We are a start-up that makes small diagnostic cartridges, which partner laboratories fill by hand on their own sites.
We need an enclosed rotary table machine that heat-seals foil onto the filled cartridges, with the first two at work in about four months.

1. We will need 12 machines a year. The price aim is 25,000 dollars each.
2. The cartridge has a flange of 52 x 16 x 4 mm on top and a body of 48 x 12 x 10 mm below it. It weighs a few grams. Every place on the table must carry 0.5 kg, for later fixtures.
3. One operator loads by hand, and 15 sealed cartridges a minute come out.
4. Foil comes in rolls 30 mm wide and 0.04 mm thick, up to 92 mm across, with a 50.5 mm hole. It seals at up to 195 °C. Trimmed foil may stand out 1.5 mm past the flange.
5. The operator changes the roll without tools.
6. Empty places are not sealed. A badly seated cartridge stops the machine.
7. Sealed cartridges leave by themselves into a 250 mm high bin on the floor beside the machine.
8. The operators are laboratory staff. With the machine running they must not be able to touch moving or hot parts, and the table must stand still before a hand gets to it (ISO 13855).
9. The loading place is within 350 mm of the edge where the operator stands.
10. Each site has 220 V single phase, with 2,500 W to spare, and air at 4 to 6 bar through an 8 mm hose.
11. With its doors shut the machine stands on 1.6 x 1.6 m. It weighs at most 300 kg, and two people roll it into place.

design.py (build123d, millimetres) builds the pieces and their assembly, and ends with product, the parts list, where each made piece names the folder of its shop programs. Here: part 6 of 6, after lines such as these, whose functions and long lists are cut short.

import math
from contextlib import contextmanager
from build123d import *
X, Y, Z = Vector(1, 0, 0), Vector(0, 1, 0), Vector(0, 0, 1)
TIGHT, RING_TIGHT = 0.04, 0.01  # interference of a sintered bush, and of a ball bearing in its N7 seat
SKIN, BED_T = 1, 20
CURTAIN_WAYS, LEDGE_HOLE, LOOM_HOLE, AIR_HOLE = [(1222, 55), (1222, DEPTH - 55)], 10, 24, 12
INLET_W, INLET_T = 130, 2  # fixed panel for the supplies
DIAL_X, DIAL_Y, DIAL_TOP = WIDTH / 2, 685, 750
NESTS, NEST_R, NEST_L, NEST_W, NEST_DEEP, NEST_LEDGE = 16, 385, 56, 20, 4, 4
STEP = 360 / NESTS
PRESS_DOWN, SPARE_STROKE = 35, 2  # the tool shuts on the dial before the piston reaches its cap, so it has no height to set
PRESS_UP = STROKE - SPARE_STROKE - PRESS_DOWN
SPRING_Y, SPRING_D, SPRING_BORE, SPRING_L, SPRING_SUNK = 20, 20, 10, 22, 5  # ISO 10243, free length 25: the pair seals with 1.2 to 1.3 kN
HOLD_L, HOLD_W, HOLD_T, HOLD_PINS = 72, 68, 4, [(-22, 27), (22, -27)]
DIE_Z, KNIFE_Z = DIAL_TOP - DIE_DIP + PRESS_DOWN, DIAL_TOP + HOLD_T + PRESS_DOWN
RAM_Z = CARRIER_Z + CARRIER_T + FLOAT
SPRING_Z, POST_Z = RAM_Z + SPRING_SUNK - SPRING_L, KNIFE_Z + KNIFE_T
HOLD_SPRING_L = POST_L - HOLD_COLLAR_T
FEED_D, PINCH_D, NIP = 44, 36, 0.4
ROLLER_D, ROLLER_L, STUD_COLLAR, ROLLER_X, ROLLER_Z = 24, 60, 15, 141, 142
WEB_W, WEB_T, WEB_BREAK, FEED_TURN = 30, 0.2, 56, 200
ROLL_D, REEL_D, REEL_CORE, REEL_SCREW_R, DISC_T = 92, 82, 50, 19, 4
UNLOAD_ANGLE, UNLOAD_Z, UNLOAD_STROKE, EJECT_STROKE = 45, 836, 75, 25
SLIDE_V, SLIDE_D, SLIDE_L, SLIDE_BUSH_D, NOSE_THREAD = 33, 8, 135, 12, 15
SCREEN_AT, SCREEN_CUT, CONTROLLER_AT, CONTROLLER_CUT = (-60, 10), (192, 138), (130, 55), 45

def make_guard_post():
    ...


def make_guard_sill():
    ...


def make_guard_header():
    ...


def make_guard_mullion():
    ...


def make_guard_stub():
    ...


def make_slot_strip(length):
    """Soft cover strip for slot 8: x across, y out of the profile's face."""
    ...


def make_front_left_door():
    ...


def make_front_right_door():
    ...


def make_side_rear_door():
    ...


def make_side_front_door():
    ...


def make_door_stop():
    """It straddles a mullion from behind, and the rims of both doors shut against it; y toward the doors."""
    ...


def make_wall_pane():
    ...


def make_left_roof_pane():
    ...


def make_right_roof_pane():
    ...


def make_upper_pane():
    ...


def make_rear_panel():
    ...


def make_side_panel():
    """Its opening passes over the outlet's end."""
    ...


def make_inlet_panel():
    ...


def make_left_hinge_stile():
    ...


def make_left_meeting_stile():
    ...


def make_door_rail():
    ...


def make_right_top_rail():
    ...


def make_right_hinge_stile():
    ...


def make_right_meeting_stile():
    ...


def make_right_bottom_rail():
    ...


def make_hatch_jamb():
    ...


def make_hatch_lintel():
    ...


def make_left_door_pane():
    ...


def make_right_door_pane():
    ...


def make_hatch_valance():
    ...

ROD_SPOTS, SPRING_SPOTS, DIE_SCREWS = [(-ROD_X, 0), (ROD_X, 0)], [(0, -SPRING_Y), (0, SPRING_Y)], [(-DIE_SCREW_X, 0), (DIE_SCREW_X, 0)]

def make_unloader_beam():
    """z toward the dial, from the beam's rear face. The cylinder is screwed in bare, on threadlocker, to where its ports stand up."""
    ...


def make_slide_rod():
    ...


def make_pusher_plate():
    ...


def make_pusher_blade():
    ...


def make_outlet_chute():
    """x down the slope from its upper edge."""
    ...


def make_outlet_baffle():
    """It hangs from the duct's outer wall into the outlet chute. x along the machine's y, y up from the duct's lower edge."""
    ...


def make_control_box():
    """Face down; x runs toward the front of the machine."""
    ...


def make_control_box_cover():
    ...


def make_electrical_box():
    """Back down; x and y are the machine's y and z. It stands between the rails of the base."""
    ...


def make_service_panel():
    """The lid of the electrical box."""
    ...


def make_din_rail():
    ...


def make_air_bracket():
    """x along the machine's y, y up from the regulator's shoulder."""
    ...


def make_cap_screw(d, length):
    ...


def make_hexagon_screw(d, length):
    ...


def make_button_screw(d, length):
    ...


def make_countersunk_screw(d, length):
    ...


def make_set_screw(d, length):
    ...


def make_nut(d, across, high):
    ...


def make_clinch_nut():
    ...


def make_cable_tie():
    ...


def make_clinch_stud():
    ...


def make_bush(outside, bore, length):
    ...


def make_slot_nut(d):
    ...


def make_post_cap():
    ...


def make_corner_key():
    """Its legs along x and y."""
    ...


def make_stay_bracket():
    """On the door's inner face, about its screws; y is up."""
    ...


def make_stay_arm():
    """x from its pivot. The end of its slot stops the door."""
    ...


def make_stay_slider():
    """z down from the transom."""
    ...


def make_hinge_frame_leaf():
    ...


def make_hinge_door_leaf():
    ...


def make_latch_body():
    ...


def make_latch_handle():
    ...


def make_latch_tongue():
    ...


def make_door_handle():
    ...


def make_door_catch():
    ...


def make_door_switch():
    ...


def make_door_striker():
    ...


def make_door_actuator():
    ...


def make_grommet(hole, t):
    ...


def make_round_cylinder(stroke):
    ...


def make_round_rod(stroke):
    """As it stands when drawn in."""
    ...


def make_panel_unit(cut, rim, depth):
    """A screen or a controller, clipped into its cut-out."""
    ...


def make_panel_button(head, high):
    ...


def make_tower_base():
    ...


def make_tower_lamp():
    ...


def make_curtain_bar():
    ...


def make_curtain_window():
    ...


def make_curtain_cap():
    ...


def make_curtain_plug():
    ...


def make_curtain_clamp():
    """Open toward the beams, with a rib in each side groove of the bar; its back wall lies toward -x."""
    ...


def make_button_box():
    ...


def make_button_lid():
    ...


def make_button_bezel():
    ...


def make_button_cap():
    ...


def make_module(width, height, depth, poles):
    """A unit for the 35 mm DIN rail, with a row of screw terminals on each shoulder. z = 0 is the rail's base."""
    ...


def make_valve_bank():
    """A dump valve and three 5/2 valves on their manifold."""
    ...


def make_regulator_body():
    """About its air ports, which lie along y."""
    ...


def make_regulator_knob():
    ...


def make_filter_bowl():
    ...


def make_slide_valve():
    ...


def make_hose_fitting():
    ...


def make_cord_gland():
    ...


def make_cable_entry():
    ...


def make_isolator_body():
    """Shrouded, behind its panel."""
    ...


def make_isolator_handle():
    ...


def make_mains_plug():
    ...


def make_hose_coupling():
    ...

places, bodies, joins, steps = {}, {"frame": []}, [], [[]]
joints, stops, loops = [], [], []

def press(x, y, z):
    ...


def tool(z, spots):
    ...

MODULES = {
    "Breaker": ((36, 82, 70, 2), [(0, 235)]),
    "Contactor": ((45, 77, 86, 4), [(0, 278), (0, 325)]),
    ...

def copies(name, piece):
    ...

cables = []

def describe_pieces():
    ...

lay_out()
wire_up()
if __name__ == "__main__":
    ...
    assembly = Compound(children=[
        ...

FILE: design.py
        *copies("Unloader beam", make_unloader_beam()),  # Unloader beam
        *copies("Slide bush", make_bush(SLIDE_BUSH_D + TIGHT, SLIDE_D + 0.04, 30)),  # Slide bush
        *copies("Unloader cylinder", make_round_cylinder(UNLOAD_STROKE)),  # Unloader cylinder
        *copies("Unloader rod", make_round_rod(UNLOAD_STROKE)),  # Unloader rod
        *copies("Pusher plate", make_pusher_plate()),  # Pusher plate
        *copies("Slide rod", make_slide_rod()),  # Slide rod
        *copies("Pusher blade", make_pusher_blade()),  # Pusher blade
        *copies("Button box", make_button_box()),  # Button box
        *copies("Button lid", make_button_lid()),  # Button lid
        *copies("Button bezel", make_button_bezel()),  # Button bezel
        *copies("Button cap", make_button_cap()),  # Button cap
        *copies("Electrical box", make_electrical_box()),  # Electrical box
        *copies("Cable entry", make_cable_entry()),  # Cable entry
        *copies("DIN rail", make_din_rail()),  # DIN rail
        *copies("Valve bank", make_valve_bank()),  # Valve bank
        *copies("Breaker", make_module(*MODULES["Breaker"][0])),  # Breaker
        *copies("Contactor", make_module(*MODULES["Contactor"][0])),  # Contactor
        *copies("Fuse holder", make_module(*MODULES["Fuse holder"][0])),  # Fuse holder
        *copies("Solid-state relay", make_module(*MODULES["Solid-state relay"][0])),  # Solid-state relay
        *copies("Inverter", make_module(*MODULES["Inverter"][0])),  # Inverter
        *copies("Power supply", make_module(*MODULES["Power supply"][0])),  # Power supply
        *copies("Motor capacitor", make_module(*MODULES["Motor capacitor"][0])),  # Motor capacitor
        *copies("Terminal row", make_module(*MODULES["Terminal row"][0])),  # Terminal row
        *copies("Safety relay", make_module(*MODULES["Safety relay"][0])),  # Safety relay
        *copies("Curtain relay", make_module(*MODULES["Curtain relay"][0])),  # Curtain relay
        *copies("Two-hand relay", make_module(*MODULES["Two-hand relay"][0])),  # Two-hand relay
        *copies("PLC", make_module(*MODULES["PLC"][0])),  # PLC
        *copies("Guard sill", make_guard_sill()),  # Guard sill
        *copies("Guard mullion", make_guard_mullion()),  # Guard mullion
        *copies("Guard header", make_guard_header()),  # Guard header
        *copies("Guard post", make_guard_post()),  # Guard post
        *copies("Guard stub", make_guard_stub()),  # Guard stub
        *copies("Post cap", make_post_cap()),  # Post cap
        *copies("Tower base", make_tower_base()),  # Tower base
        *copies("Green lamp", make_tower_lamp()),  # Green lamp
        *copies("Amber lamp", make_tower_lamp()),  # Amber lamp
        *copies("Red lamp", make_tower_lamp()),  # Red lamp
        *copies("Door switch", make_door_switch()),  # Door switch
        *copies("Door catch", make_door_catch()),  # Door catch
        *copies("Left door pane", make_left_door_pane()),  # Left door pane
        *copies("Left hinge stile", make_left_hinge_stile()),  # Left hinge stile
        *copies("Corner key", make_corner_key()),  # Corner key
        *copies("Left meeting stile", make_left_meeting_stile()),  # Left meeting stile
        *copies("Door rail", make_door_rail()),  # Door rail
        *copies("Hinge frame leaf", make_hinge_frame_leaf()),  # Hinge frame leaf
        *copies("Hinge door leaf", make_hinge_door_leaf()),  # Hinge door leaf
        *copies("Door handle", make_door_handle()),  # Door handle
        *copies("Door striker", make_door_striker()),  # Door striker
        *copies("Door actuator", make_door_actuator()),  # Door actuator
        *copies("Right door pane", make_right_door_pane()),  # Right door pane
        *copies("Right hinge stile", make_right_hinge_stile()),  # Right hinge stile
        *copies("Hatch jamb", make_hatch_jamb()),  # Hatch jamb
        *copies("Hatch lintel", make_hatch_lintel()),  # Hatch lintel
        *copies("Right meeting stile", make_right_meeting_stile()),  # Right meeting stile
        *copies("Right bottom rail", make_right_bottom_rail()),  # Right bottom rail
        *copies("Right top rail", make_right_top_rail()),  # Right top rail
        *copies("Hatch valance", make_hatch_valance()),  # Hatch valance
        *copies("Stay bracket", make_stay_bracket()),  # Stay bracket
        *copies("Stay arm", make_stay_arm()),  # Stay arm
        *copies("Stay slider", make_stay_slider()),  # Stay slider
        *copies("Curtain clamp", make_curtain_clamp()),  # Curtain clamp
        *copies("Curtain bar", make_curtain_bar()),  # Curtain bar

        *copies("Curtain window", make_curtain_window()),  # Curtain window
        *copies("Curtain cap", make_curtain_cap()),  # Curtain cap
        *copies("Curtain plug", make_curtain_plug()),  # Curtain plug
        *copies("Door stop", make_door_stop()),  # Door stop
        *copies("Front left door", make_front_left_door()),  # Front left door
        *copies("Clinch stud", make_clinch_stud()),  # Clinch stud
        *copies("Latch body", make_latch_body()),  # Latch body
        *copies("Latch handle", make_latch_handle()),  # Latch handle
        *copies("Latch tongue", make_latch_tongue()),  # Latch tongue
        *copies("Front right door", make_front_right_door()),  # Front right door
        *copies("Side front door", make_side_front_door()),  # Side front door
        *copies("Side rear door", make_side_rear_door()),  # Side rear door
        *copies("Control box", make_control_box()),  # Control box
        *copies("Grommet 24", make_grommet(LOOM_HOLE, SKIN)),  # Grommet 24
        *copies("Touch screen", make_panel_unit(SCREEN_CUT, 6, 34)),  # Touch screen
        *copies("Temperature controller", make_panel_unit((CONTROLLER_CUT, CONTROLLER_CUT), 1.5, 62)),  # Temperature controller
        *copies("Emergency stop", make_panel_button(40, 30)),  # Emergency stop
        *copies("Panel button", make_panel_button(26, 13)),  # Panel button
        *copies("Control box cover", make_control_box_cover()),  # Control box cover
        *copies("Cable tie", make_cable_tie()),  # Cable tie
        *copies("Wall pane", make_wall_pane()),  # Wall pane
        *copies("Left roof pane", make_left_roof_pane()),  # Left roof pane
        *copies("Right roof pane", make_right_roof_pane()),  # Right roof pane
        *copies("Upper pane", make_upper_pane()),  # Upper pane
        *copies("Service panel", make_service_panel()),  # Service panel
        *copies("Outlet chute", make_outlet_chute()),  # Outlet chute
        *copies("Outlet baffle", make_outlet_baffle()),  # Outlet baffle
        *copies("Inlet panel", make_inlet_panel()),  # Inlet panel
        *copies("Isolator body", make_isolator_body()),  # Isolator body
        *copies("Isolator handle", make_isolator_handle()),  # Isolator handle
        *copies("Cord gland", make_cord_gland()),  # Cord gland
        *copies("Gland nut", make_nut(20, 26, 6)),  # Gland nut
        *copies("Grommet 12", make_grommet(AIR_HOLE, INLET_T)),  # Grommet 12
        *copies("Side panel", make_side_panel()),  # Side panel
        *copies("Rear panel", make_rear_panel()),  # Rear panel
        *copies("Air bracket", make_air_bracket()),  # Air bracket
        *copies("Regulator body", make_regulator_body()),  # Regulator body
        *copies("Regulator knob", make_regulator_knob()),  # Regulator knob
        *copies("Filter bowl", make_filter_bowl()),  # Filter bowl
        *copies("Slide valve", make_slide_valve()),  # Slide valve
        *copies("Hose fitting", make_hose_fitting()),  # Hose fitting
        *copies("Regulator nut", make_nut(30, 36, 6)),  # Regulator nut
        *copies("Mains plug", make_mains_plug()),  # Mains plug
        *copies("Hose coupling", make_hose_coupling()),  # Hose coupling
        *copies("Button screw M3x6", make_button_screw(3, 6)),  # Button screw M3x6
        *copies("Button screw M4x6", make_button_screw(4, 6)),  # Button screw M4x6
        *copies("Button screw M4x8", make_button_screw(4, 8)),  # Button screw M4x8
        *copies("Button screw M4x10", make_button_screw(4, 10)),  # Button screw M4x10
        *copies("Button screw M5x6", make_button_screw(5, 6)),  # Button screw M5x6
        *copies("Button screw M5x8", make_button_screw(5, 8)),  # Button screw M5x8
        *copies("Button screw M5x10", make_button_screw(5, 10)),  # Button screw M5x10
        *copies("Button screw M5x12", make_button_screw(5, 12)),  # Button screw M5x12
        *copies("Button screw M5x16", make_button_screw(5, 16)),  # Button screw M5x16
        *copies("Button screw M5x20", make_button_screw(5, 20)),  # Button screw M5x20
        *copies("Button screw M6x10", make_button_screw(6, 10)),  # Button screw M6x10
        *copies("Button screw M6x12", make_button_screw(6, 12)),  # Button screw M6x12
        *copies("Button screw M8x20", make_button_screw(8, 20)),  # Button screw M8x20
        *copies("Cap screw M4x12", make_cap_screw(4, 12)),  # Cap screw M4x12
        *copies("Cap screw M4x30", make_cap_screw(4, 30)),  # Cap screw M4x30
        *copies("Cap screw M4x35", make_cap_screw(4, 35)),  # Cap screw M4x35
        *copies("Cap screw M4x40", make_cap_screw(4, 40)),  # Cap screw M4x40
        *copies("Cap screw M5x16", make_cap_screw(5, 16)),  # Cap screw M5x16
        *copies("Cap screw M5x25", make_cap_screw(5, 25)),  # Cap screw M5x25
        *copies("Cap screw M5x35", make_cap_screw(5, 35)),  # Cap screw M5x35
        *copies("Cap screw M5x60", make_cap_screw(5, 60)),  # Cap screw M5x60
        *copies("Cap screw M5x80", make_cap_screw(5, 80)),  # Cap screw M5x80
        *copies("Cap screw M6x16", make_cap_screw(6, 16)),  # Cap screw M6x16
        *copies("Cap screw M6x20", make_cap_screw(6, 20)),  # Cap screw M6x20
        *copies("Cap screw M6x25", make_cap_screw(6, 25)),  # Cap screw M6x25
        *copies("Cap screw M6x30", make_cap_screw(6, 30)),  # Cap screw M6x30
        *copies("Cap screw M6x45", make_cap_screw(6, 45)),  # Cap screw M6x45
        *copies("Cap screw M6x50", make_cap_screw(6, 50)),  # Cap screw M6x50
        *copies("Cap screw M6x55", make_cap_screw(6, 55)),  # Cap screw M6x55
        *copies("Cap screw M8x12", make_cap_screw(8, 12)),  # Cap screw M8x12
        *copies("Cap screw M8x16", make_cap_screw(8, 16)),  # Cap screw M8x16
        *copies("Cap screw M8x20", make_cap_screw(8, 20)),  # Cap screw M8x20
        *copies("Cap screw M8x35", make_cap_screw(8, 35)),  # Cap screw M8x35
        *copies("Cap screw M8x40", make_cap_screw(8, 40)),  # Cap screw M8x40
        *copies("Cap screw M8x90", make_cap_screw(8, 90)),  # Cap screw M8x90
        *copies("Cap screw M10x30", make_cap_screw(10, 30)),  # Cap screw M10x30
        *copies("Cap screw M10x120", make_cap_screw(10, 120)),  # Cap screw M10x120
        *copies("Clinch nut M4", make_clinch_nut()),  # Clinch nut M4
        *copies("Countersunk screw M4x10", make_countersunk_screw(4, 10)),  # Countersunk screw M4x10
        *copies("Countersunk screw M5x12", make_countersunk_screw(5, 12)),  # Countersunk screw M5x12
        *copies("Countersunk screw M5x16", make_countersunk_screw(5, 16)),  # Countersunk screw M5x16
        *copies("Countersunk screw M5x25", make_countersunk_screw(5, 25)),  # Countersunk screw M5x25
        *copies("Countersunk screw M6x20", make_countersunk_screw(6, 20)),  # Countersunk screw M6x20
        *copies("Countersunk screw M6x30", make_countersunk_screw(6, 30)),  # Countersunk screw M6x30
        *copies("Countersunk screw M6x35", make_countersunk_screw(6, 35)),  # Countersunk screw M6x35
        *copies("Hexagon screw M6x45", make_hexagon_screw(6, 45)),  # Hexagon screw M6x45
        *copies("Nut M4", make_nut(4, 7, 3.2)),  # Nut M4
        *copies("Nut M5", make_nut(5, 8, 4.7)),  # Nut M5
        *copies("Nut M6", make_nut(6, 10, 5.2)),  # Nut M6
        *copies("Panel nut M22", make_nut(22, 27, 5)),  # Panel nut M22
        *copies("Set screw M4x5", make_set_screw(4, 5)),  # Set screw M4x5
        *copies("Set screw M4x6", make_set_screw(4, 6)),  # Set screw M4x6
        *copies("Set screw M5x8", make_set_screw(5, 8)),  # Set screw M5x8
        *copies("Set screw M5x12", make_set_screw(5, 12)),  # Set screw M5x12
        *copies("Set screw M6x8", make_set_screw(6, 8)),  # Set screw M6x8
        *copies("Set screw M6x16", make_set_screw(6, 16)),  # Set screw M6x16
        *copies("Slot nut M5", make_slot_nut(5)),  # Slot nut M5
        *copies("Slot nut M6", make_slot_nut(6)),  # Slot nut M6
        *copies("Slot strip 75", make_slot_strip(75)),  # Slot strip 75
        *copies("Slot strip 156", make_slot_strip(156)),  # Slot strip 156
        *copies("Slot strip 279", make_slot_strip(279)),  # Slot strip 279
        *copies("Slot strip 355", make_slot_strip(355)),  # Slot strip 355
        *copies("Slot strip 445", make_slot_strip(445)),  # Slot strip 445
        *copies("Slot strip 525", make_slot_strip(525)),  # Slot strip 525
        *copies("Slot strip 792", make_slot_strip(792)),  # Slot strip 792
        *copies("Slot strip 1120", make_slot_strip(1120)),  # Slot strip 1120
        *copies("Slot strip 1200", make_slot_strip(1200)),  # Slot strip 1200
        *copies("Slot strip 1270", make_slot_strip(1270)),  # Slot strip 1270
        *copies("Slot strip 1320", make_slot_strip(1320)),  # Slot strip 1320
        *copies("Thin nut M6", make_nut(6, 10, 3)),  # Thin nut M6
        *copies("Thin nut M12", make_nut(12, 18, 6)),  # Thin nut M12
        *copies("Thin nut M16", make_nut(16, 24, 8)),  # Thin nut M16
        *copies("Thin nut M20", make_nut(20, 30, 10)),  # Thin nut M20
    ])

    product = {
        "name": "Rotary foil sealer for diagnostic cartridges",
        "yearly": 12,
        "pieces": describe_pieces(),
        "bodies": bodies,
        "joins": joins,
        "joints": joints,
        "stops": stops,
        "loops": loops,
        "followers": [{"joint": "hold-down", "between": ["Hold-down-1", "Dial-1"], "toward": -1}],
        "couples": [
            {"follows": "cam", "drive": "dial", "ratio": NESTS, "between": ["Indexer cam-1", "Indexer turret-1"], "unit": True},  # one turn a step: the cam moves the dial for 270 degrees and locks it for 90; the mean ratio
            {"follows": "index motor", "drive": "cam", "between": ["Limiter pulley-1", "Index pulley-1"], "belt": "Index belt-1"},  # it slips in a jam
            {"follows": "foil motor", "drive": "feed", "between": ["Foil pulley-1", "Foil pulley-2"], "belt": "Foil belt-1"},
            {"follows": "take-up", "drive": "feed", "between": ["Slip pulley-1", "Foil pulley-2"], "belt": "Foil belt-1"},  # it slips once the waste is taut
            {"follows": "idler", "drive": "feed", "between": ["Idler wheel-1", "Foil pulley-2"], "belt": "Foil belt-1"},
            {"follows": "pinch", "drive": "feed", "between": ["Pinch roller-1", "Feed roller tyre-1"], "friction": True},
        ],
        "springs": [{"copy": f"Die spring-{k + 1}", "from": ["die", p], "to": ["press", p + Z * SPRING_L]} for k, p in enumerate(tool(SPRING_Z, SPRING_SPOTS))]
        + [{"copy": f"Hold-down spring-{k + 1}", "from": ["hold-down", p - Z * HOLD_SPRING_L], "to": ["press", p]} for k, p in enumerate(tool(RAM_Z, HOLD_PINS))],
        "drives": [
            {"joint": "dial", "by": ["Index motor-1", "Index motor shaft-1"], "rated": 60, "peak": 120, "speed": 40, "brake": True},  # the limiter slips at 10 N m on the cam, under the belt's 12
            {"joint": "press", "by": ["Cylinder barrel-1", "Piston rod-1"], "rated": 2000, "peak": 3000, "speed": 150},  # at 4 and 6 bar
            {"joint": "feed", "by": ["Foil motor-1", "Foil motor shaft-1"], "rated": 2, "peak": 3, "speed": 500},
            {"joint": "unloader", "by": ["Unloader cylinder-1", "Unloader rod-1"], "rated": 69, "peak": 103, "speed": 200},
            {"joint": "ejector", "by": ["Ejector cylinder-1", "Ejector rod-1"], "rated": 80, "peak": 120, "speed": 150},
        ],
        "tools": [{"on": "Dial-1", "at": [DIAL_X + NEST_R, DIAL_Y, DIAL_TOP], "payload_kg": 0.5}, {"on": "Hot die-1", "at": press(0, 0, DIE_Z), "payload_kg": 0}],
        "cables": cables,
        "order": steps[0],
        "show": [
            {"move": {"dial": STEP, "press": -PRESS_UP}, "seconds": 1.2},
            {"move": {"press": PRESS_DOWN, "ejector": EJECT_STROKE}, "seconds": 0.6},
            {"move": {"unloader": UNLOAD_STROKE}, "seconds": 0.7},
            {"move": {"press": -PRESS_UP, "ejector": 0}, "seconds": 0.6},
            {"move": {"dial": 2 * STEP, "unloader": 0, **{name: FEED_TURN * FEED_D / d for name, d in (("feed", FEED_D), ("reel", -ROLL_D), ("arm roller", -ROLLER_D), ("left roller", ROLLER_D), ("right roller", ROLLER_D))}}, "seconds": 1.2},
            {"move": {"press": PRESS_DOWN, "ejector": EJECT_STROKE}, "seconds": 0.6},
            {"move": {"unloader": UNLOAD_STROKE}, "seconds": 0.7},
            {"move": {"press": 0, "ejector": 0, "unloader": 0}, "seconds": 0.6},
        ],
        "spec": {"grams": 229000, "volts": 220, "watts": 2500, "hot": {"Cartridge heater-1": 195, "Cartridge heater-2": 195}},
    }
